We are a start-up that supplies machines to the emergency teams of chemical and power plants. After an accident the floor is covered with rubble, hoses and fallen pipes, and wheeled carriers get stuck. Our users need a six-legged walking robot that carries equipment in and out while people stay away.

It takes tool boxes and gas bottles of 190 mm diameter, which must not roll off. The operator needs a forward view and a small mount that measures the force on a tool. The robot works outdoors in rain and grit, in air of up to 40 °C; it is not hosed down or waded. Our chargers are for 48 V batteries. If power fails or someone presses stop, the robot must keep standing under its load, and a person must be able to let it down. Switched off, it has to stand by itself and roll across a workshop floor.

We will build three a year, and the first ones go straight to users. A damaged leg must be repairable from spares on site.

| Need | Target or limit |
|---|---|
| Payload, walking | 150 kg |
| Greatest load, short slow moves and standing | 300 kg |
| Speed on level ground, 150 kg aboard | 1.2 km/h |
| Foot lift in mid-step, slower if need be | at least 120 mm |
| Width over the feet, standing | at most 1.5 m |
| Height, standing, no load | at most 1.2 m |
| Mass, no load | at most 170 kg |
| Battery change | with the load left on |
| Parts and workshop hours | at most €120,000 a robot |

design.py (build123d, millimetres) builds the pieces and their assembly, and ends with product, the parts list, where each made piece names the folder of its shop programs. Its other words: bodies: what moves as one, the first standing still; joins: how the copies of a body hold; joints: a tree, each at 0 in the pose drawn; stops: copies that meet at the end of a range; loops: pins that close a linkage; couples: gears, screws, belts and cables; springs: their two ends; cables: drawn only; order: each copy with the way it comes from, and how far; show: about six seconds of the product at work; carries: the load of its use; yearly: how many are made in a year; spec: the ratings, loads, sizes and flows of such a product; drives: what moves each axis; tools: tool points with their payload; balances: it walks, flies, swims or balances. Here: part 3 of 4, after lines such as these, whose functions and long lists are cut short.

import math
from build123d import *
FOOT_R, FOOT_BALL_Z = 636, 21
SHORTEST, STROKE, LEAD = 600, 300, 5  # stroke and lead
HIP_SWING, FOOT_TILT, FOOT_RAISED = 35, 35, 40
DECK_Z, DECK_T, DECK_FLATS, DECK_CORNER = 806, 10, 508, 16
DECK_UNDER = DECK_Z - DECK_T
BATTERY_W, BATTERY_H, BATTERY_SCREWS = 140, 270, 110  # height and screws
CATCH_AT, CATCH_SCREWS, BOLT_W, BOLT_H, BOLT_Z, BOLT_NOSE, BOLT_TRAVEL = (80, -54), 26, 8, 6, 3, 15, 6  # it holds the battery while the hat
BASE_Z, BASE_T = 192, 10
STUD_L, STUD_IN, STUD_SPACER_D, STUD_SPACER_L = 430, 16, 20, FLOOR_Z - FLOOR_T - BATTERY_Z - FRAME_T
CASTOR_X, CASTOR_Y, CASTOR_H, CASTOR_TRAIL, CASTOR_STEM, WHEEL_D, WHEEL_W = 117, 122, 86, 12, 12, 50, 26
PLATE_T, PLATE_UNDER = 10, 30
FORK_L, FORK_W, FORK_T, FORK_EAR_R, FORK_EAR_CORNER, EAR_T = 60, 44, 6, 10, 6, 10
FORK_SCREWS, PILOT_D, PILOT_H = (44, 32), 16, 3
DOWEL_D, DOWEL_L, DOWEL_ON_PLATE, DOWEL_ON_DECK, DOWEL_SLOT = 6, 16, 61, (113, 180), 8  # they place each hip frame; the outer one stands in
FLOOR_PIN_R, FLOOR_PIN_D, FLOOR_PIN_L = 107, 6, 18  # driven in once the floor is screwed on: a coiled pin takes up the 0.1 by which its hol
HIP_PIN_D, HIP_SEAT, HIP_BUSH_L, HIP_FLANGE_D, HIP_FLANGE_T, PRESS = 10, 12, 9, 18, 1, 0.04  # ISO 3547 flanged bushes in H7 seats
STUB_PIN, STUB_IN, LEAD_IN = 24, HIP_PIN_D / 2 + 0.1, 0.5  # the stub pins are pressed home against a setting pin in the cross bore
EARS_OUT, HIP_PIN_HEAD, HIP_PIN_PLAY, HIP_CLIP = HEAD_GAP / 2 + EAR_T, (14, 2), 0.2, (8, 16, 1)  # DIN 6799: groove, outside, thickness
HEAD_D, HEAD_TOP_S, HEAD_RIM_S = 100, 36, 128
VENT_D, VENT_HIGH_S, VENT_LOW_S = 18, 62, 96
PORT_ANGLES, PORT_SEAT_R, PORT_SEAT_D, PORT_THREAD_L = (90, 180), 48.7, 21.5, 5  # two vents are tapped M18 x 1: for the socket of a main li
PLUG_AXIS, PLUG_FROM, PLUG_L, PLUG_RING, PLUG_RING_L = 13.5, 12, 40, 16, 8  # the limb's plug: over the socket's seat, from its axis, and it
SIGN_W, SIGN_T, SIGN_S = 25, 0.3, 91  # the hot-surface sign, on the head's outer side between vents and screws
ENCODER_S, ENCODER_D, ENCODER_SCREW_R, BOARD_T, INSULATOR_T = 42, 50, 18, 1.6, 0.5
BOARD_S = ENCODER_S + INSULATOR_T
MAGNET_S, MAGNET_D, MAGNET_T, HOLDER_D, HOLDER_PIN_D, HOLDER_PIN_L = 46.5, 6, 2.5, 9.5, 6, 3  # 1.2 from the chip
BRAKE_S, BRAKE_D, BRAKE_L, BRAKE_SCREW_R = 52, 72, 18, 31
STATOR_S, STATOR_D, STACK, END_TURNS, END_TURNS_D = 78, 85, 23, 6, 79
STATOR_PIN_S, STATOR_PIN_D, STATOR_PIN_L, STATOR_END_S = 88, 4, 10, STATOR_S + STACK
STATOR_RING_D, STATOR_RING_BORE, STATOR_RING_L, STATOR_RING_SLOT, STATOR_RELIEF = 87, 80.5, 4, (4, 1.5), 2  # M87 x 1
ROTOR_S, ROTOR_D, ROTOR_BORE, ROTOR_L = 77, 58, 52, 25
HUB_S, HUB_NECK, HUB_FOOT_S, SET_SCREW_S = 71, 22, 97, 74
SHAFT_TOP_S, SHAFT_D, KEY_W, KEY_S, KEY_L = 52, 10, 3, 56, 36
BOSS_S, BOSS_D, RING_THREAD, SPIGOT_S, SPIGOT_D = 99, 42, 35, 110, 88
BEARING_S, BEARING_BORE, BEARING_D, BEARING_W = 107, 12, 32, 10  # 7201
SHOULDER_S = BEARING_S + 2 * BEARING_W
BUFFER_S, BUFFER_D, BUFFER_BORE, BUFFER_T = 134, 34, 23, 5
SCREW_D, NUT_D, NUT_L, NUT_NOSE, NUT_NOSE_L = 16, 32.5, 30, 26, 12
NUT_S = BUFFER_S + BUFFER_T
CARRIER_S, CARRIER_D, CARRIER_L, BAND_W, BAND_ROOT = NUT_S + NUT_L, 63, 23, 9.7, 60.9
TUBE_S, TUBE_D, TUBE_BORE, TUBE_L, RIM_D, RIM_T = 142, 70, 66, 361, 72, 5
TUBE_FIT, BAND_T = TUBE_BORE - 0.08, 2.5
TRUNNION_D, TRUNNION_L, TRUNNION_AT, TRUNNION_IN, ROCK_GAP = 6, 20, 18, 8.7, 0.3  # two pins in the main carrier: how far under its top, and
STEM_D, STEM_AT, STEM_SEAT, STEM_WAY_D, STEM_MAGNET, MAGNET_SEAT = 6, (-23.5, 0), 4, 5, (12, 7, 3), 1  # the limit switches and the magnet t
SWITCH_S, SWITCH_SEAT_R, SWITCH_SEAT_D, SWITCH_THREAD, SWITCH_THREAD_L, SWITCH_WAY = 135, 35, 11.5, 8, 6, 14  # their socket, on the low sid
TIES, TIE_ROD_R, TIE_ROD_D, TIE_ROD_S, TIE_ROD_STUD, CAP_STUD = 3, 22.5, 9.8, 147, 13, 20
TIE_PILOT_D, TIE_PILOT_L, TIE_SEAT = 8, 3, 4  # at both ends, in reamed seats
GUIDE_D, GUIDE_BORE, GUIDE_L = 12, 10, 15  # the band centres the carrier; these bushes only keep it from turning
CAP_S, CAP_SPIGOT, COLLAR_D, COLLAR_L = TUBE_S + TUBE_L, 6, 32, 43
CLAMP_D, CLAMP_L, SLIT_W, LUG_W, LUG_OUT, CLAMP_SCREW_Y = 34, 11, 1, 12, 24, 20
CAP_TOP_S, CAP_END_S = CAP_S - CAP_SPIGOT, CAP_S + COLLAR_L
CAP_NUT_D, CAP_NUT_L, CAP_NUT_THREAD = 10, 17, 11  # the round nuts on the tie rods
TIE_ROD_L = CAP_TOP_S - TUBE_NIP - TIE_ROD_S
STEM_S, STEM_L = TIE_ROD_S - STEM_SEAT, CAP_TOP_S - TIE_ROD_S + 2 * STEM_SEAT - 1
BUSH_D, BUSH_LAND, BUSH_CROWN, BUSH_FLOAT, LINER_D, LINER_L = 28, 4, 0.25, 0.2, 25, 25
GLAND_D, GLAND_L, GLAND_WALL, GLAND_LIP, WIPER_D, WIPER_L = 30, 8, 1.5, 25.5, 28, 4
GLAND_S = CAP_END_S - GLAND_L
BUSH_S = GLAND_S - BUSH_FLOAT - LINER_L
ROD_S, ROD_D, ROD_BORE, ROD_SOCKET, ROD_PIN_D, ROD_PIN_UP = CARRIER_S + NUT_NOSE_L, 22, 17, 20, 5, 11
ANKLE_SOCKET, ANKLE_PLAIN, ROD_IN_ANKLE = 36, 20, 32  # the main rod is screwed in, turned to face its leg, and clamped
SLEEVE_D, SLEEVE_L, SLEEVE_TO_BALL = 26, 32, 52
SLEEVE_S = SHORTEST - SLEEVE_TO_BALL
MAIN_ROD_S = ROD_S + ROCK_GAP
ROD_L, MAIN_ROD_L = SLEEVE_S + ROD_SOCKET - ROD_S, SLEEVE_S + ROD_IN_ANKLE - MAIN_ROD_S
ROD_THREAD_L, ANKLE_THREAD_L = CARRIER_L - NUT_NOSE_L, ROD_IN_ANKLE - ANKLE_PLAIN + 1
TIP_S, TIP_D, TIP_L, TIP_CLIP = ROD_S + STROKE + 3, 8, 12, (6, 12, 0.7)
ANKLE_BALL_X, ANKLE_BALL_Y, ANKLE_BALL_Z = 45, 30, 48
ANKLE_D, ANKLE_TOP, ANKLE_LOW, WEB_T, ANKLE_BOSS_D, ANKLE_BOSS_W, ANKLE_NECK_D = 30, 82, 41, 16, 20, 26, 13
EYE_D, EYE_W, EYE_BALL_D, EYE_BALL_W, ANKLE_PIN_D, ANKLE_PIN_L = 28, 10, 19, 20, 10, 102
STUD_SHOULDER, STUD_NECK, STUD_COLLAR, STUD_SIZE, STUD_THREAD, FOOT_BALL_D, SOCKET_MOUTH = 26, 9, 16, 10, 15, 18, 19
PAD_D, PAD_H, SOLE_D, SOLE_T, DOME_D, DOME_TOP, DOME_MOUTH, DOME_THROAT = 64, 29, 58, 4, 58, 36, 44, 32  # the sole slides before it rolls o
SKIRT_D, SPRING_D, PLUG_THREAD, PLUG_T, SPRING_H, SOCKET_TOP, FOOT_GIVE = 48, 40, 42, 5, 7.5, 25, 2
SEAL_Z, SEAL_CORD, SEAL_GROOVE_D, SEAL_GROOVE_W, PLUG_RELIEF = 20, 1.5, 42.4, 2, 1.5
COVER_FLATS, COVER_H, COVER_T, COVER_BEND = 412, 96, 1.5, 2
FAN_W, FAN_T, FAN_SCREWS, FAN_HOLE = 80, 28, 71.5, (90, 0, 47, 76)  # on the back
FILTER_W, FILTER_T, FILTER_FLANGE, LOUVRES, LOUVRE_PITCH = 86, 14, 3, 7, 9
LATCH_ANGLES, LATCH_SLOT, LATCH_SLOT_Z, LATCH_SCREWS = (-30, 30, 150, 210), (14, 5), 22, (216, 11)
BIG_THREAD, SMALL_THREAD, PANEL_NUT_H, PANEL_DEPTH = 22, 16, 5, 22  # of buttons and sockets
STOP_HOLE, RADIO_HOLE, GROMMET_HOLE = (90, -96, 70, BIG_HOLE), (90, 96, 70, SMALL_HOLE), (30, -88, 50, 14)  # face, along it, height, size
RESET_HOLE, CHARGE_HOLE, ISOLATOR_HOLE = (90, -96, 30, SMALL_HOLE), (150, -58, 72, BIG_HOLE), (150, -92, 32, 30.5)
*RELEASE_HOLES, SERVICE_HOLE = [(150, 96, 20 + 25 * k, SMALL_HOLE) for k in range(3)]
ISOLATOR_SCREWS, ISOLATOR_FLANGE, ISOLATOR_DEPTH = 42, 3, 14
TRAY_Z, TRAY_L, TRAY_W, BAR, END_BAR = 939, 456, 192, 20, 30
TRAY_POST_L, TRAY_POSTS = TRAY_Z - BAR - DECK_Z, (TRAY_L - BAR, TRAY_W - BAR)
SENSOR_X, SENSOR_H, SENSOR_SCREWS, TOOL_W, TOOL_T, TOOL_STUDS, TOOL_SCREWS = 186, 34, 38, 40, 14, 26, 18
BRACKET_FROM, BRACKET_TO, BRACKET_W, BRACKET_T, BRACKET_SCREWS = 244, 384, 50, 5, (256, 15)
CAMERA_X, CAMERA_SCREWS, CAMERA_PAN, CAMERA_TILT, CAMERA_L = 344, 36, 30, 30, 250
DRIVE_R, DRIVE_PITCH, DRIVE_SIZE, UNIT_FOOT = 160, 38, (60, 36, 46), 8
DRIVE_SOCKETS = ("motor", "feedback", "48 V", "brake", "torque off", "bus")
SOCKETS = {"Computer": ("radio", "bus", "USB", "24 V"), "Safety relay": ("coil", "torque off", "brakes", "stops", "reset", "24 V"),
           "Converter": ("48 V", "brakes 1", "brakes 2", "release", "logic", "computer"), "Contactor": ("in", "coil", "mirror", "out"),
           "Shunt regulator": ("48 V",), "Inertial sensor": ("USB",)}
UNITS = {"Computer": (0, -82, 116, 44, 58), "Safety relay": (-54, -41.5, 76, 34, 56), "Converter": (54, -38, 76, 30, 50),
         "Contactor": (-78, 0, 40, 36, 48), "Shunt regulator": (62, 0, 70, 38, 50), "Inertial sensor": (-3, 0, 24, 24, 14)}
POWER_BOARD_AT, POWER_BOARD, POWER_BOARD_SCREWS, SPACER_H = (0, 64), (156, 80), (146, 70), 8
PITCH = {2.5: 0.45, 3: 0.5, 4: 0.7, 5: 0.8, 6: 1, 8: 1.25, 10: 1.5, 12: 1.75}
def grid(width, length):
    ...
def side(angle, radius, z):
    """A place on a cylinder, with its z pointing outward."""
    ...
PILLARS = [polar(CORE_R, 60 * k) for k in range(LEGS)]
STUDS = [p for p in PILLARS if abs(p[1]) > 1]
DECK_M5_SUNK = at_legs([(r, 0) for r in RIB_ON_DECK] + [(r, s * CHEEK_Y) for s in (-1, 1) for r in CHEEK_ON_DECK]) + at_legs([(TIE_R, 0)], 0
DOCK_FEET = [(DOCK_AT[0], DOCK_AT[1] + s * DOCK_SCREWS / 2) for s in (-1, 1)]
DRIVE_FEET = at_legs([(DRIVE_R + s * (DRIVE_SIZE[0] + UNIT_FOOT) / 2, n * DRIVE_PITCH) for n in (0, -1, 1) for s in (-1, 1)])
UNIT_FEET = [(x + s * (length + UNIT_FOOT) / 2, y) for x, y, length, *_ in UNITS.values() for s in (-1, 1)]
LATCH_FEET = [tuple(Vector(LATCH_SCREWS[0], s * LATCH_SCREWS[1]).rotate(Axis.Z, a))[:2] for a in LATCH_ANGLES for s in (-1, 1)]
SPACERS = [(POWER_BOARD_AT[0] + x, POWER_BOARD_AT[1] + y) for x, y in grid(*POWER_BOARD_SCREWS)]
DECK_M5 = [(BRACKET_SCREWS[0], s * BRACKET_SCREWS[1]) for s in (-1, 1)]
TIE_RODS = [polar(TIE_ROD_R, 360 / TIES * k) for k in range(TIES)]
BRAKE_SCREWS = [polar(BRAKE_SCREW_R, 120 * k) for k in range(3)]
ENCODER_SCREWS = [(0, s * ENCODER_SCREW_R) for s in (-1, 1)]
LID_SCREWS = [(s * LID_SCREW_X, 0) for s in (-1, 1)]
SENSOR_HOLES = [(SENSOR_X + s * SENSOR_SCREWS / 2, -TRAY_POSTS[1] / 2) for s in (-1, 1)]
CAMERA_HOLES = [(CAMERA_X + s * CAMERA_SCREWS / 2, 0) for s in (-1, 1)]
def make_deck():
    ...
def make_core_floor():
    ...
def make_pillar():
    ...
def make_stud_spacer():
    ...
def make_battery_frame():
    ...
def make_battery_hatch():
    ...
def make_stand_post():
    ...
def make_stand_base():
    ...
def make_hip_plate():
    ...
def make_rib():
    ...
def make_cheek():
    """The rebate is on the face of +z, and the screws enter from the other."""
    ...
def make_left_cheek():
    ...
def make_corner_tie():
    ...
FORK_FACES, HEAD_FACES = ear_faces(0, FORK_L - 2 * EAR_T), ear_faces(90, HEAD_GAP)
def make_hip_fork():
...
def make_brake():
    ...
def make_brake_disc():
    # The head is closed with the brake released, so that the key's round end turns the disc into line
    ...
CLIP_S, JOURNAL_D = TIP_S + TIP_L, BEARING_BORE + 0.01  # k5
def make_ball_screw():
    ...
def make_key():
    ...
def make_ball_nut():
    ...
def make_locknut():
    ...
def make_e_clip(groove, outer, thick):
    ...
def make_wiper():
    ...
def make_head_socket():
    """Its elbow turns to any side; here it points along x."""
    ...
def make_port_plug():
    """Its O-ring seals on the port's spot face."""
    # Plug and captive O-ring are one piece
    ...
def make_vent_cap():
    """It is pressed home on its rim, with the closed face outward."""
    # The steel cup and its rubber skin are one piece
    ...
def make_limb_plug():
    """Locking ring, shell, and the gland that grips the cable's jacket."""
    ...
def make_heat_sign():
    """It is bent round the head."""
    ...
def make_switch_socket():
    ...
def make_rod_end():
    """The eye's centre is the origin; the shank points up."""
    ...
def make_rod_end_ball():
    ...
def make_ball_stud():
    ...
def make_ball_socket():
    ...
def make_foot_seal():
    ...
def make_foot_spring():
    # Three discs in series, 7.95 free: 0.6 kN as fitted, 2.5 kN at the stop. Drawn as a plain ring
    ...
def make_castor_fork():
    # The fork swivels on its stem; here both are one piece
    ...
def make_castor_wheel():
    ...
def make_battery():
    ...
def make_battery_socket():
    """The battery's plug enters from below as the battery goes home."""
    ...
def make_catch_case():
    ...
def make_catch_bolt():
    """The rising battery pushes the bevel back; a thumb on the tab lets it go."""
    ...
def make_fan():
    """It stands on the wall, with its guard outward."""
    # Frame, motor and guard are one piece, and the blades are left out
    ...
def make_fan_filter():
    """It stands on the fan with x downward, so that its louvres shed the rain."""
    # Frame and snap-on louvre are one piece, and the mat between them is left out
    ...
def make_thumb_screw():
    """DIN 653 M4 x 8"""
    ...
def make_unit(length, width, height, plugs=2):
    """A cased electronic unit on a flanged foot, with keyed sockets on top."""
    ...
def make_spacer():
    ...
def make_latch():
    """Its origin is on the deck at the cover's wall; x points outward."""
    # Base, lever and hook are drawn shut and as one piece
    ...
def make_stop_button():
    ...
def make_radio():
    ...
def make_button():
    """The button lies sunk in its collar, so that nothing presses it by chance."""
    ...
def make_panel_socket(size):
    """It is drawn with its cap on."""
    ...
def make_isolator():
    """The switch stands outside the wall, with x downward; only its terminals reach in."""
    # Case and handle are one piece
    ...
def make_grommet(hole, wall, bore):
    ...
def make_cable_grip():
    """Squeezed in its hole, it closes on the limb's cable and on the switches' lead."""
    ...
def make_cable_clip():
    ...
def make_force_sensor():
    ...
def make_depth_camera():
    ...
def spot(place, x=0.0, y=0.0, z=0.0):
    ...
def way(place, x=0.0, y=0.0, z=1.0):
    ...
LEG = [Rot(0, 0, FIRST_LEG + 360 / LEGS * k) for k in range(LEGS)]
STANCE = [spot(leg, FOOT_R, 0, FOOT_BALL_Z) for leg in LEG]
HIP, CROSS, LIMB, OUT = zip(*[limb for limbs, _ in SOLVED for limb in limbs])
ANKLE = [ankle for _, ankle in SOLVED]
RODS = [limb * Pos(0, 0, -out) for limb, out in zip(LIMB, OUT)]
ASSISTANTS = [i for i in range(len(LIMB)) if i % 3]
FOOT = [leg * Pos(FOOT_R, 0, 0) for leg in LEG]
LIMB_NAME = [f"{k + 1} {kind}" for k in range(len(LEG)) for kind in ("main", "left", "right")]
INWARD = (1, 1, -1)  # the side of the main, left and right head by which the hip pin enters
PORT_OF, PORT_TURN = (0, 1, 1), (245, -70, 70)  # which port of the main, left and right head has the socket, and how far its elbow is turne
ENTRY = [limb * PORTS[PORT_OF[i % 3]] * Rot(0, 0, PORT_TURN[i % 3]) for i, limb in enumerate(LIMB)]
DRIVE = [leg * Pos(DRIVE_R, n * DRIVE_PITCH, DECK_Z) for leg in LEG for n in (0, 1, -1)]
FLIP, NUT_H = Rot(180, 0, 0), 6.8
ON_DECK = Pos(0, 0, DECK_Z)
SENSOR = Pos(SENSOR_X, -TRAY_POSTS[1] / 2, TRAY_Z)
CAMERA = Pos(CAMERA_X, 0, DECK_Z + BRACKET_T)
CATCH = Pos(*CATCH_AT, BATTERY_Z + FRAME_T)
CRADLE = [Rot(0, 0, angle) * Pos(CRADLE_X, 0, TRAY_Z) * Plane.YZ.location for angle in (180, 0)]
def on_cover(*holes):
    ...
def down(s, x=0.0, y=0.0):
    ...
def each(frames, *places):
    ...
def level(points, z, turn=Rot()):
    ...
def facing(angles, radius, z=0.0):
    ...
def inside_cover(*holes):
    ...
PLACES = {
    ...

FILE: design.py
    "Deck screw": level(DECK_M5_SUNK, DECK_Z),
    "Pillar screw": level(PILLARS, DECK_Z),
    "Hip fork": list(HIP),
    "Fork screw": each(HIP, *level(grid(*FORK_SCREWS), PLATE_UNDER - FORK_T, FLIP)),
    "Cross block": list(CROSS),
    "Stub pin": each(CROSS, *facing((0, 180), STUB_IN)),
    "Hip pin": [cross * side(90 * INWARD[i % 3], EARS_OUT + HIP_PIN_PLAY / 2, 0) for i, cross in enumerate(CROSS)],
    "Hip clip": [cross * side(-90 * INWARD[i % 3], EARS_OUT + HIP_PIN_PLAY / 2, 0) * Rot(0, 0, -90 * INWARD[i % 3]) for i, cross in enumerate(CROSS)],
    "Hip bush": [bush for hip, limb in zip(HIP, LIMB) for bush in each([hip], *FORK_FACES[2:]) + each([limb], *HEAD_FACES[2:])],
    "Head": list(LIMB),
    "Encoder insulator": each(LIMB, down(ENCODER_S) * FLIP),
    "Encoder board": each(LIMB, down(BOARD_S) * FLIP),
    "Encoder screw": each(LIMB, *level(ENCODER_SCREWS, -BOARD_S - BOARD_T, FLIP)),
    "Brake": each(LIMB, down(BRAKE_S)),
    "Brake disc": each(LIMB, down(BRAKE_S)),
    "Brake screw": each(LIMB, *level(BRAKE_SCREWS, 3 - BRAKE_S - BRAKE_L, FLIP)),
    "Stator": each(LIMB, down(STATOR_S)),
    "Stator pin": each(LIMB, STATOR_PIN_HOLE * down(STATOR_PIN_L + 0.1)),
    "Stator ring": each(LIMB, down(STATOR_END_S)),
    "Vent cap": each(LIMB, *VENT_SEATS),
    "Port plug": [limb * PORTS[1 - PORT_OF[i % 3]] for i, limb in enumerate(LIMB)],
    "Heat sign": each(LIMB, down(SIGN_S)),
    "Head socket": ENTRY,
    "Limb plug": each(ENTRY, side(0, PLUG_FROM, PLUG_AXIS)),
    "Head screw": each(LIMB, *HEAD_SCREW_SEATS),
    "Bearing housing": each(LIMB, down(HEAD_RIM_S)),
    "Bearing outer ring": each(LIMB, down(BEARING_S + BEARING_W), down(BEARING_S)),
    "Bearing inner ring": each(LIMB, down(BEARING_S + BEARING_W), down(BEARING_S)),
    "Bearing ring": each(LIMB, down(BOSS_S)),
    "Ball screw": each(LIMB, down(SHOULDER_S)),
    "Locknut": each(LIMB, down(BEARING_S)),
    "Key": each(LIMB, down(KEY_S + KEY_L / 2)),
    "Rotor hub": each(LIMB, down(HUB_S)),
    "Set screw": each(LIMB, side(180, SHAFT_D / 2 + 6, -SET_SCREW_S)),
    "Rotor": each(LIMB, down(ROTOR_S)),
    "Magnet holder": each(LIMB, down(MAGNET_S)),
    "Encoder magnet": each(LIMB, down(MAGNET_S + MAGNET_T)),
    "Tip guide": each(LIMB, down(TIP_S)),
    "Tip clip": each(LIMB, down(CLIP_S + TIP_CLIP[2])),
    "Buffer": each(LIMB, down(BUFFER_S), down(CAP_TOP_S - BUFFER_T)),
    "Tie rod": each(LIMB, *level(TIE_RODS, -TIE_ROD_S)),
    "Switch stem": each(LIMB, down(STEM_S, *STEM_AT)),
    "Switch socket": each(LIMB, down(HEAD_RIM_S) * SWITCH_SEAT),
    "Tube": each(LIMB, down(TUBE_S)),
    "End cap": each(LIMB, down(CAP_S)),
    "Cap nut": each(LIMB, *level(TIE_RODS, -CAP_S - RIM_T, FLIP)),
    "Clamp screw": each(LIMB, down(CAP_END_S - CLAMP_L / 2, LUG_W / 2, CLAMP_SCREW_Y) * Rot(0, 90, 0)),
    "Rod bush": each(LIMB, down(BUSH_S)),
    "Rod liner": each(LIMB, down(BUSH_S)),
    "Wiper gland": each(LIMB, down(GLAND_S)),
    "Wiper": each(LIMB, down(GLAND_S + GLAND_WALL + 0.1)),
    "Ball nut": each(RODS, down(NUT_S)),
    "Carrier": [RODS[i] * down(CARRIER_S) for i in ASSISTANTS],
    "Main carrier": each(RODS[::3], down(CARRIER_S)),
    "Trunnion": each(RODS[::3], *facing((90, 270), TRUNNION_IN, -CARRIER_S - TRUNNION_AT)),
    "Switch magnet": each(RODS, down(CARRIER_S + MAGNET_SEAT - STEM_MAGNET[2], *STEM_AT)),
    "Guide band": [rod * down(CARRIER_S + (BAND_AT if i in ASSISTANTS else MAIN_BAND_AT)) for i, rod in enumerate(RODS)],
    "Guide bush": each(RODS, *level(TIE_RODS, -CARRIER_S)),
    "Rod": [RODS[i] * down(ROD_S) for i in ASSISTANTS],
    "Main rod": each(RODS[::3], down(MAIN_ROD_S)),
    "Rod pin": [RODS[i] * side(0, SLEEVE_D / 2, ROD_PIN_UP - ROD_S - ROD_L) for i in ASSISTANTS],
    "Rod sleeve": [RODS[i] * down(SLEEVE_S) for i in ASSISTANTS],
    "Rod end nut": [RODS[i] * down(SLEEVE_S + SLEEVE_L + 5) for i in ASSISTANTS],
    "Rod end": [RODS[i] * down(SHORTEST) for i in ASSISTANTS],
    "Rod end ball": each(ANKLE, *[Pos(ANKLE_BALL_X, s * ANKLE_BALL_Y, ANKLE_BALL_Z) * Rot(90, 0, 0) for s in (-1, 1)]),
    "Ankle block": ANKLE,
    "Ankle screw": each(ANKLE, *ANKLE_SCREW_SEATS),
    "Ankle pin": each(ANKLE, Pos(ANKLE_BALL_X, 0, ANKLE_BALL_Z) * Rot(90, 0, 0)),
    "Ankle nut": each(ANKLE, *[Pos(ANKLE_BALL_X, 0, ANKLE_BALL_Z) * p for p in facing((270, 90), ANKLE_BALL_Y + EYE_BALL_W / 2)]),
    "Ball stud": each(FOOT, Pos(0, 0, FOOT_BALL_Z)),
    "Ball socket": each(FOOT, Pos(0, 0, FOOT_BALL_Z)),
    "Foot spring": each(FOOT, Pos(0, 0, SPRING_Z)),
    "Foot cap": FOOT,
    "Foot seal": each(FOOT, Pos(0, 0, SEAL_Z)),
    "Foot plug": each(FOOT, Pos(0, 0, SOLE_T)),
    "Foot pad": FOOT,
    "Servo drive": DRIVE,
    **{name: [Pos(x, y, DECK_Z)] for name, (x, y, *_) in UNITS.items()},
    "Unit screw": level(DRIVE_FEET + UNIT_FEET + DOCK_FEET, DECK_Z + 3),
    "Board spacer": level(SPACERS, DECK_Z),
    "Power board": [Pos(*POWER_BOARD_AT, DECK_Z + SPACER_H)],
    "Board screw": level(SPACERS, DECK_Z + SPACER_H + BOARD_T),
    "Cover front": [ON_DECK],
    "Cover back": [ON_DECK * Rot(0, 0, 180)],
    "Cover top": [Pos(0, 0, DECK_Z + WALL_H)],
    "Cover corner": [Rot(0, 0, angle) * Pos(0, 0, DECK_Z + WALL_H) for angle in (180, 0)],
    "Thumb screw": level(LID_SCREWS, DECK_Z + COVER_H),
    "Fan": on_cover(FAN_HOLE),
    "Fan filter": each(on_cover(FAN_HOLE), Pos(0, 0, FAN_T)),
    "Fan screw": each(on_cover(*FAN_SCREW_HOLES), Pos(0, 0, FAN_T + FILTER_FLANGE)),
    "Fan nut": inside_cover(*FAN_SCREW_HOLES),
    "Stop button": on_cover(STOP_HOLE),
    "Radio": on_cover(RADIO_HOLE),
    "Stop nut": inside_cover(STOP_HOLE),
    "Radio nut": inside_cover(RADIO_HOLE),
    "Reset button": on_cover(RESET_HOLE),
    "Release button": on_cover(*RELEASE_HOLES),
    "Service socket": on_cover(SERVICE_HOLE),
    "Panel nut": inside_cover(RESET_HOLE, *RELEASE_HOLES, SERVICE_HOLE),
    "Charging socket": on_cover(CHARGE_HOLE),
    "Charging nut": inside_cover(CHARGE_HOLE),
    "Isolator": on_cover(ISOLATOR_HOLE),
    "Isolator screw": each(on_cover(*ISOLATOR_SCREW_HOLES), Pos(0, 0, ISOLATOR_FLANGE)),
    "Isolator nut": inside_cover(*ISOLATOR_SCREW_HOLES),
    "Grommet": on_cover(GROMMET_HOLE),
    "Latch": [Rot(0, 0, a) * Pos(COVER_FLATS / 2, 0, DECK_Z) for a in LATCH_ANGLES],
    "Latch screw": level(LATCH_FEET, DECK_Z + 2),
    "Tray post": level(grid(*TRAY_POSTS), DECK_Z),
    "Tray post screw": level(grid(*TRAY_POSTS), DECK_UNDER, FLIP),
    "Tray": [Pos(0, 0, TRAY_Z)],
    "Tray screw": level(grid(*TRAY_POSTS), TRAY_Z - 6),
    "Cradle": CRADLE,
    "Cradle screw": each(CRADLE, *[Pos(*p) for p in TONGUE_HOLES]),
    "Cable clip": each([Pos(0, 0, TRAY_Z)], *CLIP_HOLES),
    "Clip screw": each([Pos(0, -1.5, TRAY_Z)], *CLIP_HOLES) + each([Pos(0, 0, TRAY_Z)], *BAR_HOLES),
    "Force sensor": [SENSOR],
    "Sensor screw": level(SENSOR_HOLES, TRAY_Z + 8) + each([SENSOR], *level(TOOL_HOLES, SENSOR_H + TOOL_T - 4)),
    "Tool plate": [SENSOR * Pos(0, 0, SENSOR_H + TOOL_T)],
    "Tool stud": each([SENSOR], *level(grid(TOOL_STUDS, TOOL_STUDS), SENSOR_H + 46)),
    "Camera bracket": [Pos(BRACKET_FROM, 0, DECK_Z)],
    "Depth camera": [CAMERA],
    "Bracket screw": level(DECK_M5, DECK_Z + BRACKET_T) + level(CAMERA_HOLES, DECK_Z, FLIP),
}


def copies(name, piece):
    return [place * piece for place in PLACES[name]]


if __name__ == "__main__":
    assembly = Compound(children=[
        *copies("Stand base", make_stand_base()),  # Stand base
        *copies("Castor fork", make_castor_fork()),  # Castor fork
        *copies("Castor wheel", make_castor_wheel()),  # Castor wheel
        *copies("Stand post", make_stand_post()),  # Stand post
        *copies("Core stud", make_stud(8, STUD_L)),  # Core stud
        *copies("Stud nut", make_flange_nut()),  # Stud nut
        *copies("Stud spacer", make_stud_spacer()),  # Stud spacer
        *copies("Battery frame", make_battery_frame()),  # Battery frame
        *copies("Battery hatch", make_battery_hatch()),  # Battery hatch
        *copies("Hatch screw", make_screw(5, 12)),  # Hatch screw
        *copies("Battery", make_battery()),  # Battery
        *copies("Battery screw", make_sunk_screw(6, 14)),  # Battery screw
        *copies("Catch case", make_catch_case()),  # Catch case
        *copies("Catch bolt", make_catch_bolt()),  # Catch bolt
        *copies("Catch screw", make_screw(3, 10)),  # Catch screw
        *copies("Core floor", make_core_floor()),  # Core floor
        *copies("Pillar", make_pillar()),  # Pillar
        *copies("Floor screw", make_screw(8, 25)),  # Floor screw
        *copies("Floor pin", make_ring(FLOOR_PIN_D + PRESS, 3, FLOOR_PIN_L, 0.5)),  # Floor pin
        *copies("Hip plate", make_hip_plate()),  # Hip plate
        *copies("Rib", make_rib()),  # Rib
        *copies("Rib screw", make_screw(5, 20)),  # Rib screw
        *copies("Hip screw", make_sunk_screw(6, 25)),  # Hip screw
        *copies("Dowel", make_pin(DOWEL_D, DOWEL_L)),  # Dowel
        *copies("Cheek", make_cheek()),  # Cheek
        *copies("Left cheek", make_left_cheek()),  # Left cheek
        *copies("Cheek screw", make_sunk_screw(5, 20)),  # Cheek screw
        *copies("Corner tie", make_corner_tie()),  # Corner tie
        *copies("Deck", make_deck()),  # Deck
        *copies("Cable grip", make_cable_grip()),  # Cable grip
        *copies("Battery socket", make_battery_socket()),  # Battery socket
        *copies("Deck screw", make_sunk_screw(5, 20)),  # Deck screw
        *copies("Pillar screw", make_sunk_screw(8, 25)),  # Pillar screw
        *copies("Hip fork", make_hip_fork()),  # Hip fork
        *copies("Fork screw", make_screw(5, 16)),  # Fork screw
        *copies("Cross block", make_cross_block()),  # Cross block
        *copies("Stub pin", make_pull_pin(HIP_PIN_D, STUB_PIN, 6)),  # Stub pin
        *copies("Hip pin", make_hip_pin()),  # Hip pin
        *copies("Hip clip", make_e_clip(*HIP_CLIP)),  # Hip clip
        *copies("Hip bush", make_hip_bush()),  # Hip bush
        *copies("Head", make_head()),  # Head
        *copies("Encoder insulator", make_encoder_insulator()),  # Encoder insulator
        *copies("Encoder board", make_encoder_board()),  # Encoder board
        *copies("Encoder screw", make_screw(2.5, 6)),  # Encoder screw
        *copies("Brake", make_brake()),  # Brake
        *copies("Brake disc", make_brake_disc()),  # Brake disc
        *copies("Brake screw", make_screw(3, 20)),  # Brake screw
        *copies("Stator", make_stator()),  # Stator
        *copies("Stator pin", make_pin(STATOR_PIN_D, STATOR_PIN_L)),  # Stator pin
        *copies("Stator ring", make_stator_ring()),  # Stator ring
        *copies("Vent cap", make_vent_cap()),  # Vent cap
        *copies("Port plug", make_port_plug()),  # Port plug
        *copies("Heat sign", make_heat_sign()),  # Heat sign
        *copies("Head socket", make_head_socket()),  # Head socket
        *copies("Limb plug", make_limb_plug()),  # Limb plug
        *copies("Head screw", make_screw(4, 10)),  # Head screw
        *copies("Bearing housing", make_bearing_housing()),  # Bearing housing
        *copies("Bearing outer ring", make_ring(BEARING_D, 25, BEARING_W, 0.5)),  # Bearing outer ring
        *copies("Bearing inner ring", make_bearing_inner_ring()),  # Bearing inner ring

        *copies("Bearing ring", make_bearing_ring()),  # Bearing ring
        *copies("Ball screw", make_ball_screw()),  # Ball screw
        *copies("Locknut", make_locknut()),  # Locknut
        *copies("Key", make_key()),  # Key
        *copies("Rotor hub", make_rotor_hub()),  # Rotor hub
        *copies("Set screw", make_stud(3, 6)),  # Set screw
        *copies("Rotor", make_rotor()),  # Rotor
        *copies("Magnet holder", make_magnet_holder()),  # Magnet holder
        *copies("Encoder magnet", make_pin(MAGNET_D, MAGNET_T)),  # Encoder magnet
        *copies("Tip guide", make_tip_guide()),  # Tip guide
        *copies("Tip clip", make_e_clip(*TIP_CLIP)),  # Tip clip
        *copies("Buffer", make_buffer()),  # Buffer
        *copies("Tie rod", make_tie_rod()),  # Tie rod
        *copies("Switch stem", make_stud(STEM_D, STEM_L)),  # Switch stem
        *copies("Switch socket", make_switch_socket()),  # Switch socket
        *copies("Tube", make_tube()),  # Tube
        *copies("End cap", make_end_cap()),  # End cap
        *copies("Cap nut", make_cap_nut()),  # Cap nut
        *copies("Clamp screw", make_screw(3, 12)),  # Clamp screw
        *copies("Rod bush", make_rod_bush()),  # Rod bush
        *copies("Rod liner", make_ring(LINER_D + PRESS, LINER_BORE, LINER_L, 0.4)),  # Rod liner
        *copies("Wiper gland", make_wiper_gland()),  # Wiper gland
        *copies("Wiper", make_wiper()),  # Wiper
        *copies("Ball nut", make_ball_nut()),  # Ball nut
        *copies("Carrier", make_carrier()),  # Carrier
        *copies("Main carrier", make_main_carrier()),  # Main carrier
        *copies("Trunnion", make_pull_pin(TRUNNION_D, TRUNNION_L, 4)),  # Trunnion
        *copies("Switch magnet", make_ring(*STEM_MAGNET)),  # Switch magnet
        *copies("Guide band", make_ring(BAND_ROOT + 2 * BAND_T, BAND_ROOT, BAND_W)),  # Guide band
        *copies("Guide bush", make_ring(GUIDE_D + PRESS, GUIDE_BORE, GUIDE_L)),  # Guide bush
        *copies("Rod", make_rod()),  # Rod
        *copies("Main rod", make_main_rod()),  # Main rod
        *copies("Rod pin", make_ring(ROD_PIN_D + PRESS, 3, SLEEVE_D, 0.4)),  # Rod pin
        *copies("Rod sleeve", make_rod_sleeve()),  # Rod sleeve
        *copies("Rod end nut", make_nut(10, 16, 5)),  # Rod end nut
        *copies("Rod end", make_rod_end()),  # Rod end
        *copies("Rod end ball", make_rod_end_ball()),  # Rod end ball
        *copies("Ankle block", make_ankle_block()),  # Ankle block
        *copies("Ankle screw", make_screw(5, 18)),  # Ankle screw
        *copies("Ankle pin", make_ankle_pin()),  # Ankle pin
        *copies("Ankle nut", make_nut(8, 13, NUT_H, 2.4)),  # Ankle nut
        *copies("Ball stud", make_ball_stud()),  # Ball stud
        *copies("Ball socket", make_ball_socket()),  # Ball socket
        *copies("Foot spring", make_foot_spring()),  # Foot spring
        *copies("Foot cap", make_foot_cap()),  # Foot cap
        *copies("Foot seal", make_foot_seal()),  # Foot seal
        *copies("Foot plug", make_foot_plug()),  # Foot plug
        *copies("Foot pad", make_foot_pad()),  # Foot pad
        *copies("Servo drive", make_unit(*DRIVE_SIZE, len(DRIVE_SOCKETS))),  # Servo drive
        *copies("Computer", make_unit(*UNITS["Computer"][2:], len(SOCKETS["Computer"]))),  # Computer
        *copies("Safety relay", make_unit(*UNITS["Safety relay"][2:], len(SOCKETS["Safety relay"]))),  # Safety relay
        *copies("Converter", make_unit(*UNITS["Converter"][2:], len(SOCKETS["Converter"]))),  # Converter
        *copies("Contactor", make_unit(*UNITS["Contactor"][2:], len(SOCKETS["Contactor"]))),  # Contactor
        *copies("Shunt regulator", make_unit(*UNITS["Shunt regulator"][2:], len(SOCKETS["Shunt regulator"]))),  # Shunt regulator
        *copies("Inertial sensor", make_unit(*UNITS["Inertial sensor"][2:], len(SOCKETS["Inertial sensor"]))),  # Inertial sensor
        *copies("Unit screw", make_screw(3, 10)),  # Unit screw
        *copies("Board spacer", make_spacer()),  # Board spacer
        *copies("Power board", make_power_board()),  # Power board
        *copies("Board screw", make_screw(3, 6)),  # Board screw
        *copies("Cover front", make_cover_front()),  # Cover front
        *copies("Cover back", make_cover_back()),  # Cover back
        *copies("Cover top", make_cover_top()),  # Cover top
        *copies("Cover corner", make_cover_corner()),  # Cover corner
        *copies("Thumb screw", make_thumb_screw()),  # Thumb screw
        *copies("Fan", make_fan()),  # Fan
        *copies("Fan filter", make_fan_filter()),  # Fan filter
        *copies("Fan screw", make_screw(4, 40)),  # Fan screw
        *copies("Fan nut", make_nut(4, 7, 3.2)),  # Fan nut
        *copies("Stop button", make_stop_button()),  # Stop button
        *copies("Stop nut", make_nut(BIG_THREAD, 27, PANEL_NUT_H)),  # Stop nut
        *copies("Radio", make_radio()),  # Radio
        *copies("Radio nut", make_nut(SMALL_THREAD, 19, PANEL_NUT_H)),  # Radio nut
        *copies("Reset button", make_button()),  # Reset button
        *copies("Release button", make_button()),  # Release button
        *copies("Service socket", make_panel_socket(SMALL_THREAD)),  # Service socket
        *copies("Panel nut", make_nut(SMALL_THREAD, 19, PANEL_NUT_H)),  # Panel nut
        *copies("Charging socket", make_panel_socket(BIG_THREAD)),  # Charging socket
        *copies("Charging nut", make_nut(BIG_THREAD, 27, PANEL_NUT_H)),  # Charging nut
        *copies("Isolator", make_isolator()),  # Isolator
        *copies("Isolator screw", make_screw(4, 10)),  # Isolator screw
        *copies("Isolator nut", make_nut(4, 7, 3.2)),  # Isolator nut
        *copies("Grommet", make_grommet(GROMMET_HOLE[3], COVER_T, 10)),  # Grommet
        *copies("Latch", make_latch()),  # Latch
        *copies("Latch screw", make_screw(3, 8)),  # Latch screw
        *copies("Tray post", make_tray_post()),  # Tray post
        *copies("Tray post screw", make_screw(6, 25)),  # Tray post screw
        *copies("Tray", make_tray()),  # Tray
        *copies("Tray screw", make_screw(6, 30)),  # Tray screw
        *copies("Cradle", make_cradle()),  # Cradle
        *copies("Cradle screw", make_sunk_screw(6, 25)),  # Cradle screw
        *copies("Cable clip", make_cable_clip()),  # Cable clip
        *copies("Clip screw", make_screw(4, 6)),  # Clip screw
        *copies("Force sensor", make_force_sensor()),  # Force sensor
        *copies("Sensor screw", make_screw(4, 16)),  # Sensor screw
        *copies("Tool plate", make_tool_plate()),  # Tool plate
        *copies("Tool stud", make_screw(4, 40)),  # Tool stud
        *copies("Camera bracket", make_camera_bracket()),  # Camera bracket
        *copies("Depth camera", make_depth_camera()),  # Depth camera
        *copies("Bracket screw", make_screw(5, 12)),  # Bracket screw
    ])

# ---------------------------------------------------------------- the product
AL, HARD_AL, STAINLESS, SHEET, ACETAL = "aluminium 6061-T6", "aluminium 7075-T6", "stainless steel 303", "stainless steel 304", "acetal (POM)"
BRIGHT, STEEL, BLACK_STEEL, BLUE, BLUE_BLACK, COVER_LOOK = "aluminium", "stainless steel", "blackened steel", "#121c52 paint", "#10162e blackened steel", "stainless steel"
MOTOR_NAME = "frameless servo motor 85 x 23, 48 V, 2.3 N m at 22 A, 3000 rpm, potted, with keyway and winding thermistor"
CASTOR_NAME = "machine castor 50 mm with M12 stem, 300 kg"
HYBRID_NAME = "keyed hybrid, 3 poles of 25 A (40 A for 10 s) and 6 for signals, IP67"
CATCH_NAME = "spring latch with bevelled bolt and thumb tab, 5 N, holds 500 N"
BRAKE_NAME = "spring-applied brake 24 V 10 W, 6 N m, 72 x 18"
BEARING_NAME = "sealed angular-contact ball bearing 7201 B 2RS, 12 x 32 x 10"
SCREW_NAME = "ball screw 16 x 5 with machined ends and greased, wiped nut M26 x 1.5, 12 kN static"
ROD_END_NAME = "rod end M10, bore 10, with necked ball for 19 degrees"
BALL_JOINT_NAME = "sealed axial ball joint 18 mm with flanged socket and tapered M10 stud of hardened stainless steel 1.4542, 8 kN along and 4 kN across"
# Walking on three feet, a limb carries up to 1.2 kN; with 150 kg aboard 2.4 kN, with 300 kg 3.7 kN, which is 2.1 kN RMS over a step. At rest the brakes hold.
# 1.2 km/h in steps 300 long and 30 high asks 240 mm/s of a limb in stance and 210 in swing. High steps are taken slower.
MOTOR_RATED, MOTOR_AMPS, DRIVE_AMPS, MOTOR_RPM, EFFICIENCY = 2.3, 22, 40, 3000, 0.9
MOTOR_PEAK = MOTOR_RATED * DRIVE_AMPS / MOTOR_AMPS  # the drive's current sets the peak
THRUST = 2000 * math.pi * EFFICIENCY / LEAD  # N for each N m


def made(folder, material, finish, **more):
    return {"folder": folder, "material": material, "finish": finish, **more}


def bought(name, finish=STEEL, **more):
    return {"bought": name, "finish": finish, **more}


def thread(d, start, end, male=False, pitch=None, at=(0, 0)):
    return {"male": male, "d": d, "pitch": pitch or PITCH[d], "from": [*at, start], "to": [*at, end]}


def radial_thread(d, seat, length):
    return {"male": False, "d": d, "pitch": 1, "from": seat.position, "to": spot(seat, z=-length)}


def panel_nut(size, grams):
    return bought(f"panel nut M{size} x 1", "black plastic", grams=grams, threads=[thread(size, 0, PANEL_NUT_H, pitch=1)])


def panel_part(name, finish, grams, size):
    return bought(name, finish, grams=grams, threads=[thread(size, 0, -12, True, 1)])


PIECES = {
    "Stand base": made("stand_base", HARD_AL, BRIGHT),
    "Castor fork": bought(CASTOR_NAME, BLACK_STEEL, grams=290, threads=[thread(CASTOR_STEM, 0, BASE_T, True)]),
    "Castor wheel": bought(CASTOR_NAME, "dark grey plastic", grams=70),
    "Stand post": made("stand_post", "aluminium 6063-T6", BRIGHT),
    "Core stud": bought("ROD M8x430 class 10.9", BLACK_STEEL),
    "Stud nut": bought("flange nut ISO 4161 M8, class 10", BLACK_STEEL, grams=7, threads=[thread(8, 0, 8)]),
    "Stud spacer": made("stud_spacer", AL, "black paint"),
    "Battery frame": made("battery_frame", AL, "black paint"),
    "Battery hatch": made("battery_hatch", AL, "black paint"),
    "Hatch screw": bought("ISO4762 M5x12"),
    "Battery": bought("protected lithium-ion battery pack 48 V 20 Ah in a case, with management board, thermistor, recessed handles and blind-mate plug fused at 80 A and 15 A",
                      "black plastic", grams=7800, threads=[thread(6, 0, 12, at=p) for p in grid(BATTERY_SCREWS, BATTERY_SCREWS)]),
    "Battery screw": bought("ISO10642 M6x14"),
    "Catch case": bought(CATCH_NAME, BLACK_STEEL, grams=22),
    "Catch bolt": bought(CATCH_NAME, BLACK_STEEL, grams=10),
    "Catch screw": bought("ISO4762 M3x10", BLACK_STEEL),
    "Core floor": made("core_floor", AL, BRIGHT),
    "Pillar": made("pillar", AL, BRIGHT),
    "Floor screw": bought("ISO4762 M8x25"),
    "Floor pin": bought("heavy coiled spring pin ISO 8748 6 x 18, stainless", STEEL, grams=3),
    "Hip plate": made("hip_plate", AL, BRIGHT),
    "Rib": made("rib", AL, BRIGHT),
    "Rib screw": bought("ISO4762 M5x20"),
    "Hip screw": bought("ISO10642 M6x25", BLACK_STEEL),
    "Dowel": bought("ISO2338 6x16"),
    "Cheek": made("cheek", AL, BRIGHT),
    "Left cheek": made("left_cheek", AL, BRIGHT),
    "Cheek screw": bought("ISO10642 M5x20", BLACK_STEEL),
    "Corner tie": made("corner_tie", AL, BRIGHT),
    "Deck": made("deck", AL, BRIGHT),
    "Cable grip": bought("slit rubber grommet for a 22 mm hole, gripping an 11 mm cable", "black rubber", grams=5, material="rubber"),
    "Battery socket": bought("sealed blind-mate battery socket with floating insert, 2 poles of 100 A and 2 of 20 A", "black plastic", grams=45),
    "Deck screw": bought("ISO10642 M5x20"),
    "Pillar screw": bought("ISO10642 M8x25", BLACK_STEEL),
    "Hip fork": made("hip_fork", HARD_AL, BRIGHT),
    "Fork screw": bought("ISO4762 M5x16"),
    "Cross block": made("cross_block", "alloy steel 42CrMo4", STEEL),
    "Stub pin": bought("pull-out dowel pin ISO 8735 10 x 24, hardened stainless steel, ground", STEEL, grams=13),
    "Hip pin": made("hip_pin", "stainless steel 420", STEEL),
    "Hip clip": bought("DIN6799 8"),
    "Hip bush": bought("flanged plain bush 10 x 12 x 9, flange 18 x 1, PTFE on bronze", "brass", grams=4),
    "Head": made("head", AL, BRIGHT, threads=[thread(STATOR_RING_D, -RING_END_S, -STATOR_END_S, pitch=1), *[radial_thread(VENT_D, port, PORT_THREAD_L) for port in PORTS]]),
    "Encoder insulator": made("encoder_insulator", "PET", "clear"),
    "Encoder board": made("encoder_board", "FR4", "green plastic"),
    "Encoder screw": bought("ISO4762 M2.5x6"),
    "Brake": bought(BRAKE_NAME, BLACK_STEEL, grams=370),
    "Brake disc": bought(BRAKE_NAME, STEEL, grams=55),
    "Brake screw": bought("ISO4762 M3x20"),
    "Stator": bought(MOTOR_NAME, "#43291f paint", grams=450),
    "Stator pin": bought("ISO2338 4x10"),
    "Stator ring": made("stator_ring", HARD_AL, BRIGHT, threads=[thread(STATOR_RING_D, 0, -STATOR_RING_L, True, 1)]),
    "Vent cap": bought("sealing end cap 18 x 4, steel cup covered in EPDM, for an H8 bore", "black rubber", grams=2, material="rubber EPDM"),
    "Heat sign": bought("self-adhesive hot-surface sign ISO 7010 W017, 25 x 25, weatherproof polyester", "yellow plastic", grams=0.3),
    "Port plug": bought("blanking plug M18 x 1 with captive O-ring and 6 mm hexagon socket, black polyamide, IP67", "black plastic", grams=2,
                        threads=[thread(VENT_D, 0, -PORT_THREAD_L, True, 1)]),
    "Head socket": bought(f"angled panel socket M18 x 1, {HYBRID_NAME}", "black plastic", grams=35, threads=[
        thread(VENT_D, 0, -PORT_THREAD_L, True, 1), {"male": True, "d": PLUG_RING, "pitch": 0.75, "from": [PLUG_FROM - 1, 0, PLUG_AXIS], "to": [PLUG_FROM + PLUG_RING_L, 0, PLUG_AXIS]}]),
    "Limb plug": bought(f"cable plug with locking ring and gland for 11 mm, {HYBRID_NAME}", "black plastic", grams=40, threads=[thread(PLUG_RING, 0, PLUG_RING_L, pitch=0.75)]),
    "Head screw": bought("ISO4762 M4x10", BLACK_STEEL),
    "Bearing housing": made("bearing_housing", AL, BRIGHT, threads=[thread(RING_THREAD, HEAD_RIM_S - BOSS_S, HEAD_RIM_S - BEARING_S + 2, pitch=1), radial_thread(SWITCH_THREAD, SWITCH_SEAT, SWITCH_THREAD_L + 2)]),
    "Bearing outer ring": bought(BEARING_NAME, STEEL, grams=23),
    "Bearing inner ring": bought(BEARING_NAME, STEEL, grams=14),
    "Bearing ring": made("bearing_ring", HARD_AL, BRIGHT, threads=[thread(RING_THREAD, 0, -5.5, True, 1)]),
    "Ball screw": bought(SCREW_NAME, STEEL, grams=560, threads=[thread(BEARING_BORE, SHOULDER_S - HUB_FOOT_S, 2 * BEARING_W - 1, True, 1)]),
    "Locknut": bought("self-locking slotted nut M12 x 1", BLACK_STEEL, grams=10, threads=[thread(BEARING_BORE, 0, 6, pitch=1)]),
    "Key": bought("parallel key DIN 6885 A 3 x 3 x 36", STEEL, grams=3),
    "Rotor hub": made("rotor_hub", HARD_AL, BRIGHT),
    "Set screw": bought("ISO4026 M3x6", BLACK_STEEL),
    "Rotor": bought(MOTOR_NAME, STEEL, grams=100),
    "Magnet holder": made("magnet_holder", AL, BRIGHT),
    "Encoder magnet": bought("encoder magnet 6 x 2.5, magnetised across", STEEL, grams=0.5),
    "Tip guide": made("tip_guide", ACETAL, "white plastic"),
    "Tip clip": bought("DIN6799 6", BLACK_STEEL),
    "Buffer": made("buffer", "rubber NBR", "black rubber"),
    "Tie rod": made("tie_rod", "alloy steel 42CrMo4", "chrome", threads=[thread(6, TIE_ROD_STUD, TIE_PILOT_L + 2, True), thread(6, -TIE_ROD_L - CAP_STUD, -TIE_ROD_L - TIE_PILOT_L - 2, True)]),
    "Switch stem": bought("reed switch stem 6 x 357, stainless, with two break contacts 24 V", STEEL, grams=30),
    "Switch socket": bought("keyed panel socket M8 x 1, 3 poles, IP67", "black plastic", grams=4, threads=[thread(SWITCH_THREAD, 0, -SWITCH_THREAD_L, True, 1)]),
    "Tube": made("tube", AL, BLUE),
    "End cap": made("end_cap", AL, BRIGHT),
    "Cap nut": bought("round tie-rod nut M6 with hexagon socket, 10 x 17, stainless", STEEL, grams=7, threads=[thread(6, 0, CAP_NUT_THREAD)]),
    "Clamp screw": bought("ISO4762 M3x12", BLACK_STEEL),
    "Rod bush": made("rod_bush", STAINLESS, STEEL),
    "Rod liner": bought("steel-backed PTFE plain bush 22 x 25 x 25", STEEL, grams=20),
    "Wiper gland": made("wiper_gland", STAINLESS, STEEL),
    "Wiper": bought("snap-in rod wiper 22 x 28 x 4, polyurethane", "black rubber", grams=1, material="TPU"),
    "Ball nut": bought(SCREW_NAME, STEEL, grams=140, threads=[thread(NUT_NOSE, -NUT_L, -NUT_L - NUT_NOSE_L, True, 1.5)]),
    "Carrier": made("carrier", HARD_AL, BRIGHT, threads=[thread(NUT_NOSE, 0, 2.5 - NUT_NOSE_L, pitch=1.5), thread(ROD_D, -NUT_NOSE_L, -CARRIER_L, pitch=1)]),
    "Main carrier": made("main_carrier", "alloy steel 42CrMo4", BLACK_STEEL, threads=[thread(NUT_NOSE, 0, 2.5 - NUT_NOSE_L, pitch=1.5)]),
    "Trunnion": bought("pull-out dowel pin ISO 8735 6 x 20, hardened, ground", STEEL, grams=4),
    "Switch magnet": bought("ring magnet 12 x 7 x 3, NdFeB, nickel-plated", STEEL, grams=2),
    "Guide band": bought("piston guide band 9.7 x 2.5, carbon-filled PTFE tape for aluminium bores", "dark grey plastic", grams=10, material="PTFE"),
    "Guide bush": bought("steel-backed PTFE plain bush 10 x 12 x 15", STEEL, grams=4),
    "Rod": made("rod", "alloy steel 42CrMo4", BLUE_BLACK, threads=[thread(ROD_D, 0, -ROD_THREAD_L, True, 1)]),
    "Main rod": made("main_rod", "alloy steel 42CrMo4", BLUE_BLACK, threads=[thread(ROD_D, -MAIN_ROD_L, ANKLE_THREAD_L - MAIN_ROD_L, True, 1)]),
    "Rod pin": bought("heavy spring pin ISO 8752 5 x 26", BLACK_STEEL, grams=3),
    "Rod sleeve": made("rod_sleeve", STAINLESS, STEEL),
    "Rod end nut": bought("ISO4035 M10", STEEL),
    "Rod end": bought(ROD_END_NAME, STEEL, grams=45, threads=[thread(10, EYE_D / 2, SLEEVE_TO_BALL - ROD_SOCKET, True)]),
    "Rod end ball": bought(ROD_END_NAME, STEEL, grams=18),
    "Ankle block": made("ankle_block", HARD_AL, BRIGHT, threads=[thread(ROD_D, ANKLE_TOP - ANKLE_PLAIN, ANKLE_TOP - ANKLE_SOCKET + 1.6, pitch=1)]),
    "Ankle screw": bought("ISO4762 M5x18"),
    "Ankle pin": made("ankle_pin", "alloy steel 42CrMo4", STEEL),
    "Ankle nut": bought("ISO7040 M8", STEEL),
    "Ball stud": bought(BALL_JOINT_NAME, STEEL, grams=52, threads=[thread(STUD_SIZE, STUD_SHOULDER, STUD_SHOULDER + STUD_THREAD, True)]),
    "Ball socket": bought(BALL_JOINT_NAME, STEEL, grams=70),
    "Foot spring": bought("disc spring stack, 3 x DIN 2093 40 x 20.4 x 1.5, free length 7.95", BLACK_STEEL, grams=33),
    "Foot cap": made("foot_cap", AL, BRIGHT, threads=[thread(PLUG_THREAD, SOLE_T, SPRING_Z - PLUG_RELIEF, pitch=1)]),
    "Foot seal": bought("ORING 40x1.5", "black rubber", material="rubber NBR"),
    "Foot plug": made("foot_plug", "alloy steel 42CrMo4", STEEL, threads=[thread(PLUG_THREAD, 0, PLUG_T, True, 1)]),
    "Foot pad": made("foot_pad", "TPU", "#b5a63c plastic"),
    "Servo drive": bought("servo drive 48 V, 25 A rated, 40 A peak, EtherCAT, RS-485 encoder and limit inputs, two-channel safe torque off that shorts the windings, "
                          "brake output with release input", "dark grey paint", grams=140),
    "Computer": bought("fanless real-time computer 24 V 20 W, EtherCAT master, with a 12 V outlet", "black paint", grams=520),
    "Safety relay": bought("two-channel safety relay 24 V with monitored reset and feedback loop, five contacts of 8 A", "yellow plastic", grams=230),
    "Converter": bought("DC converter 48 V to 24 V 480 W, with a 15 A input fuse and five fused outlets", BRIGHT, grams=340),
    "Contactor": bought("DC contactor 48 V 100 A with precharge and mirror contact, coil 24 V", "black plastic", grams=190),
    "Shunt regulator": bought("shunt regulator 56 V with 2.2 ohm braking resistor, 100 W, 1400 W for 2 s", BRIGHT, grams=300),
    "Inertial sensor": bought("inertial sensor, 9 axes, USB 5 V", "orange paint", grams=25),
    "Unit screw": bought("ISO4762 M3x10"),
    "Board spacer": bought("hexagon spacer M3 x 8, male and female", "brass", grams=2, threads=[thread(3, 0, -6, True), thread(3, SPACER_H, SPACER_H - 6)]),
    "Power board": made("power_board", "FR4", "green plastic"),
    "Board screw": bought("ISO4762 M3x6"),
    "Cover front": made("cover_front", SHEET, COVER_LOOK),
    "Cover back": made("cover_back", SHEET, COVER_LOOK),
    "Cover top": made("cover_top", SHEET, COVER_LOOK),
    "Cover corner": made("cover_corner", SHEET, COVER_LOOK),
    "Thumb screw": bought("knurled thumb screw DIN 653 M4 x 8", STEEL, grams=6, threads=[thread(4, 0, -8, True)]),
    "Fan": bought("fan 80 x 80 x 25 with finger guard, 24 V 5 W, 100 m3/h, IP55", "black plastic", grams=110),
    "Fan filter": bought("louvred filter for an 80 mm fan, with snap-on cover and G3 mat, IP54", "black plastic", grams=35),
    "Fan screw": bought("ISO4762 M4x40"),
    "Fan nut": bought("ISO4032 M4"),
    "Stop button": panel_part("emergency stop button M22, two break contacts 24 V", "red plastic", 45, BIG_THREAD),
    "Stop nut": panel_nut(BIG_THREAD, 2),
    "Radio": panel_part("panel radio 2.4 GHz with two safe stop contacts, M16, 24 V", "black plastic", 40, SMALL_THREAD),
    "Radio nut": panel_nut(SMALL_THREAD, 1),
    "Reset button": panel_part("guarded push button M16, one make contact 24 V, IP65", "blue plastic", 15, SMALL_THREAD),
    "Release button": panel_part("guarded hold-to-run push button M16, one make contact 24 V 6 A, IP65", "yellow plastic", 15, SMALL_THREAD),
    "Service socket": panel_part("keyed panel socket M16 with cap and steering diodes, 24 V 10 A", "black plastic", 18, SMALL_THREAD),
    "Panel nut": panel_nut(SMALL_THREAD, 1),
    "Charging socket": panel_part("keyed, touch-proof panel socket M22 with cap, 60 V 20 A", "black plastic", 30, BIG_THREAD),
    "Charging nut": panel_nut(BIG_THREAD, 2),
    "Isolator": bought("battery isolator switch 60 V 100 A with lockable handle, IP65", "red plastic", grams=110),
    "Isolator screw": bought("ISO4762 M4x10"),
    "Isolator nut": bought("ISO4032 M4"),
    "Grommet": bought("rubber grommet 10 x 14 x 1.5", "black rubber", grams=1, material="rubber"),
    "Latch": bought("toggle latch, stainless", STEEL, grams=25),
    "Latch screw": bought("ISO4762 M3x8"),
    "Tray post": made("tray_post", AL, BRIGHT),
    "Tray post screw": bought("ISO4762 M6x25"),
    "Tray": made("tray", AL, BRIGHT),
    "Tray screw": bought("ISO4762 M6x30"),
    "Cradle": made("cradle", AL, BRIGHT),
    "Cradle screw": bought("ISO10642 M6x25"),
    "Cable clip": bought("cable clip 5 mm, nylon", "black plastic", grams=1),
    "Clip screw": bought("ISO4762 M4x6", BLACK_STEEL),
    "Force sensor": bought("six-axis force sensor 28 mm, flanged, USB 5 V", STEEL, grams=110, threads=[thread(4, SENSOR_H, SENSOR_H - 8, at=p) for p in TOOL_HOLES]),
    "Sensor screw": bought("ISO4762 M4x16", BLACK_STEEL),
    "Tool plate": made("tool_plate", AL, BRIGHT),
    "Tool stud": bought("ISO4762 M4x40", BLACK_STEEL),
    "Camera bracket": made("camera_bracket", AL, BRIGHT),
    "Depth camera": bought("depth camera on its tilting foot, USB and 12 V", "black plastic", grams=560, threads=[thread(5, 0, 10, at=(x - CAMERA_X, y)) for x, y in CAMERA_HOLES]),
    "Bracket screw": bought("ISO4762 M5x12"),
}


def named(name, index=0, of=1):
    """The copies of a piece that belong to one of so many equal groups."""
    count = len(PLACES[name]) // of
    return [f"{name}-{index * count + n + 1}" for n in range(count)]


def in_limb(i, *names):
    return [copy for name in names for copy in named(name, i, len(LIMB))]


def in_leg(k, *names):
    return [copy for name in names for copy in named(name, k, len(LEG))]


def in_assistant(i, *names):
    return [copy for name in names for copy in named(name, ASSISTANTS.index(i), len(ASSISTANTS))]


def of_kind(i, name):
    """A limb's rod or carrier: the main limb has its own."""
    return (in_assistant(i, name) if i in ASSISTANTS else in_leg(i // 3, f"Main {name.lower()}"))[0]


def place_of(copy):
    name, number = copy.rsplit("-", 1)
    return PLACES[name][int(number) - 1]


bodies, joints, joins, loops, couples, stops, drives, springs = {"body": ["Deck-1"]}, [], [], [], [], [], [], []


def join(how, host, *guests):
    joins.extend([guest, host, how] for guest in guests)

# Every screw and thread is set with thread locker; only those that hold by it alone are listed as glued
# A slide has its whole stroke when the three of a leg work together. The controller keeps them within the hips' range
# After each power-up a leg's three limbs draw in together at 20 mm/s, which lets the robot down on its castors, until each has opened its home switch.
# From then on the encoders count; a limb that lags by 2 mm, or opens a limit switch 6 mm before a buffer, stops all of them within 4 mm.
for i, name in enumerate(LIMB_NAME):
    one = lambda piece: in_limb(i, piece)[0]
    buffers, bushes, carrier = in_limb(i, "Buffer"), in_limb(i, "Hip bush"), of_kind(i, "Carrier")
    cross, limb, screw, rod = (f"{part} {name}" for part in ("cross", "limb", "screw", "rod"))
    bodies[cross] = in_limb(i, "Cross block", "Stub pin", "Hip pin", "Hip clip")
    bodies[limb] = bushes[2:] + in_limb(i, "Head", "Encoder insulator", "Encoder board", "Encoder screw", "Brake", "Brake screw", "Stator", "Stator pin", "Stator ring", "Head socket",
                                        "Limb plug", "Head screw", "Bearing housing", "Bearing outer ring", "Bearing ring", "Buffer", "Tie rod", "Switch stem", "Switch socket", "Tube",
                                        "End cap", "Cap nut", "Clamp screw", "Rod bush", "Rod liner", "Wiper gland", "Wiper", "Vent cap", "Port plug", "Heat sign")
    bodies[screw] = in_limb(i, "Ball screw", "Bearing inner ring", "Locknut", "Key", "Rotor hub", "Set screw", "Rotor", "Brake disc", "Magnet holder", "Encoder magnet", "Tip guide", "Tip clip")
    bodies[rod] = [of_kind(i, "Rod"), carrier, *in_limb(i, "Ball nut", "Guide band", "Guide bush", "Switch magnet")]
    hip, axis = HIP[i].position, way(LIMB[i], z=-1)
    joints += [
        {"name": f"swing {name}", "type": "hinge", "on": "body", "moves": cross, "at": hip, "axis": way(CROSS[i], 1, 0, 0), "range": [-HIP_SWING, HIP_SWING]},
        {"name": f"lift {name}", "type": "hinge", "on": cross, "moves": limb, "at": hip, "axis": way(CROSS[i], 0, -1, 0), "range": [-HIP_SWING, HIP_SWING]},
        {"name": f"slide {name}", "type": "slide", "on": limb, "moves": rod, "at": spot(LIMB[i], z=-CAP_S), "axis": axis, "range": [-OUT[i], STROKE - OUT[i]]},
        {"name": f"motor {name}", "type": "hinge", "on": limb, "moves": screw, "at": spot(LIMB[i], z=-SHOULDER_S), "axis": axis}]
    couples.append({"follows": f"motor {name}", "drive": f"slide {name}", "ratio": -360 / LEAD, "between": [one("Ball screw"), one("Ball nut")], "unit": True})
    stops += [{"joint": f"slide {name}", "at": -OUT[i], "between": [one("Ball nut"), buffers[0]]},
              {"joint": f"slide {name}", "at": STROKE - OUT[i], "between": [carrier, buffers[1]]}]
    drives.append({"joint": f"slide {name}", "by": [one("Stator"), one("Rotor")], "rated": round(MOTOR_RATED * THRUST, -1), "peak": round(MOTOR_PEAK * THRUST, -1),
                   "speed": MOTOR_RPM * LEAD / 60, "brake": True})
    join("press", one("Cross block"), *in_limb(i, "Stub pin"))
    join("press", one("Hip fork"), *bushes[:2])
    join("press", one("Ball screw"), *in_limb(i, "Bearing inner ring", "Key"))  # journal k5, keyseat P9
    join("press", one("Head"), *bushes[2:], one("Stator pin"), *in_limb(i, "Vent cap"))
    join("glue", one("Rotor hub"), one("Rotor"))
    join("glue", one("Head"), one("Heat sign"))
    join("glue", one("Magnet holder"), one("Ball screw"), one("Encoder magnet"))
    join("glue", one("Bearing housing"), buffers[0], one("Switch stem"))
    join("glue", one("End cap"), buffers[1])
    join("clamp", one("End cap"), one("Wiper gland"))
    join("press", one("Wiper gland"), one("Wiper"))
    join("press", one("Rod bush"), one("Rod liner"))
    join("press", carrier, *in_limb(i, "Guide bush"))
    join("glue", carrier, one("Ball nut"), one("Switch magnet"))
    if i in ASSISTANTS:
        join("glue", carrier, of_kind(i, "Rod"))
        join("press", *in_assistant(i, "Rod", "Rod pin"))
        bodies[rod] += in_assistant(i, "Rod pin", "Rod sleeve", "Rod end nut", "Rod end")
        loops.append({"between": [rod, f"rod {LIMB_NAME[i - i % 3]}"], "type": "ball", "at": spot(RODS[i], z=-SHORTEST), "axis": way(ANKLE[i // 3], 0, 1, 0)})

for k in range(len(LEG)):
    main, socket, foot = f"rod {k + 1} main", f"socket {k + 1}", f"foot {k + 1}"
    bodies[main] += in_leg(k, "Trunnion", "Ankle block", "Ankle screw", "Ankle pin", "Ankle nut", "Rod end ball", "Ball stud")
    bodies[socket] = in_leg(k, "Ball socket")
    bodies[foot] = in_leg(k, "Foot cap", "Foot seal", "Foot plug", "Foot pad", "Foot spring")
    joints += [
        {"name": f"ankle {k + 1}", "type": "ball", "on": main, "moves": socket, "at": STANCE[k], "axis": [0, 0, 1], "range": [-FOOT_TILT, FOOT_TILT], "holds_by": "load",
         "after": {f"slide {name}": -FOOT_RAISED for name in LIMB_NAME[3 * k:3 * k + 3]}},
        {"name": f"give {k + 1}", "type": "slide", "on": socket, "moves": foot, "at": STANCE[k], "axis": [0, 0, 1], "range": [0, FOOT_GIVE]}]
    stops += [{"joint": f"give {k + 1}", "at": at, "between": in_leg(k, "Ball socket", piece)} for at, piece in ((0, "Foot cap"), (FOOT_GIVE, "Foot plug"))]
    springs.append({"copy": f"Foot spring-{k + 1}", "from": [foot, spot(FOOT[k], z=SPRING_Z)], "to": [socket, spot(FOOT[k], z=SPRING_Z + SPRING_H)]})
    join("glue", *in_leg(k, "Foot cap", "Foot pad"))
    join("clamp", *in_leg(k, "Ankle block", "Main rod"))
    join("press", *in_leg(k, "Main carrier", "Trunnion"))
    join("press", *in_leg(k, "Rib", "Dowel", "Floor pin"))
    join("press", "Core floor-1", *in_leg(k, "Floor pin"))

for n, castor in enumerate(PLACES["Castor wheel"], 1):
    bodies[f"wheel {n}"] = [f"Castor wheel-{n}"]
    joints.append({"name": f"castor {n}", "type": "hinge", "on": "body", "moves": f"wheel {n}", "at": castor.position, "axis": [1, 0, 0]})

bodies["catch"] = ["Catch bolt-1"]
joints.append({"name": "catch", "type": "slide", "on": "body", "moves": "catch", "at": spot(CATCH, z=BOLT_Z + BOLT_H / 2), "axis": [1, 0, 0], "range": [0, BOLT_TRAVEL],
               "holds_by": ["Catch bolt-1", "Catch case-1"]})
stops += [{"joint": "catch", "at": at, "between": ["Catch bolt-1", "Catch case-1"]} for at in (0, BOLT_TRAVEL)]

for corner in named("Cover corner"):
    join("weld", corner, "Cover front-1", "Cover back-1")  # TIG
join("weld", "Cover front-1", "Cover back-1")
join("press", "Deck-1", *named("Cable grip"))
join("glue", "Tool plate-1", *named("Tool stud"))  # thread locker
for n, point in enumerate(STUDS, 1):  # thread locker keeps each stud in its pillar while its nut is turned
    join("glue", f"Pillar-{PILLARS.index(point) + 1}", f"Core stud-{n}")


# ---- Order of assembly
def put(names, direction=None, travel=30):
    step = {"put": [names] if isinstance(names, str) else list(names)}
    return step if direction is None else {**step, "from": direction, "travel": travel}
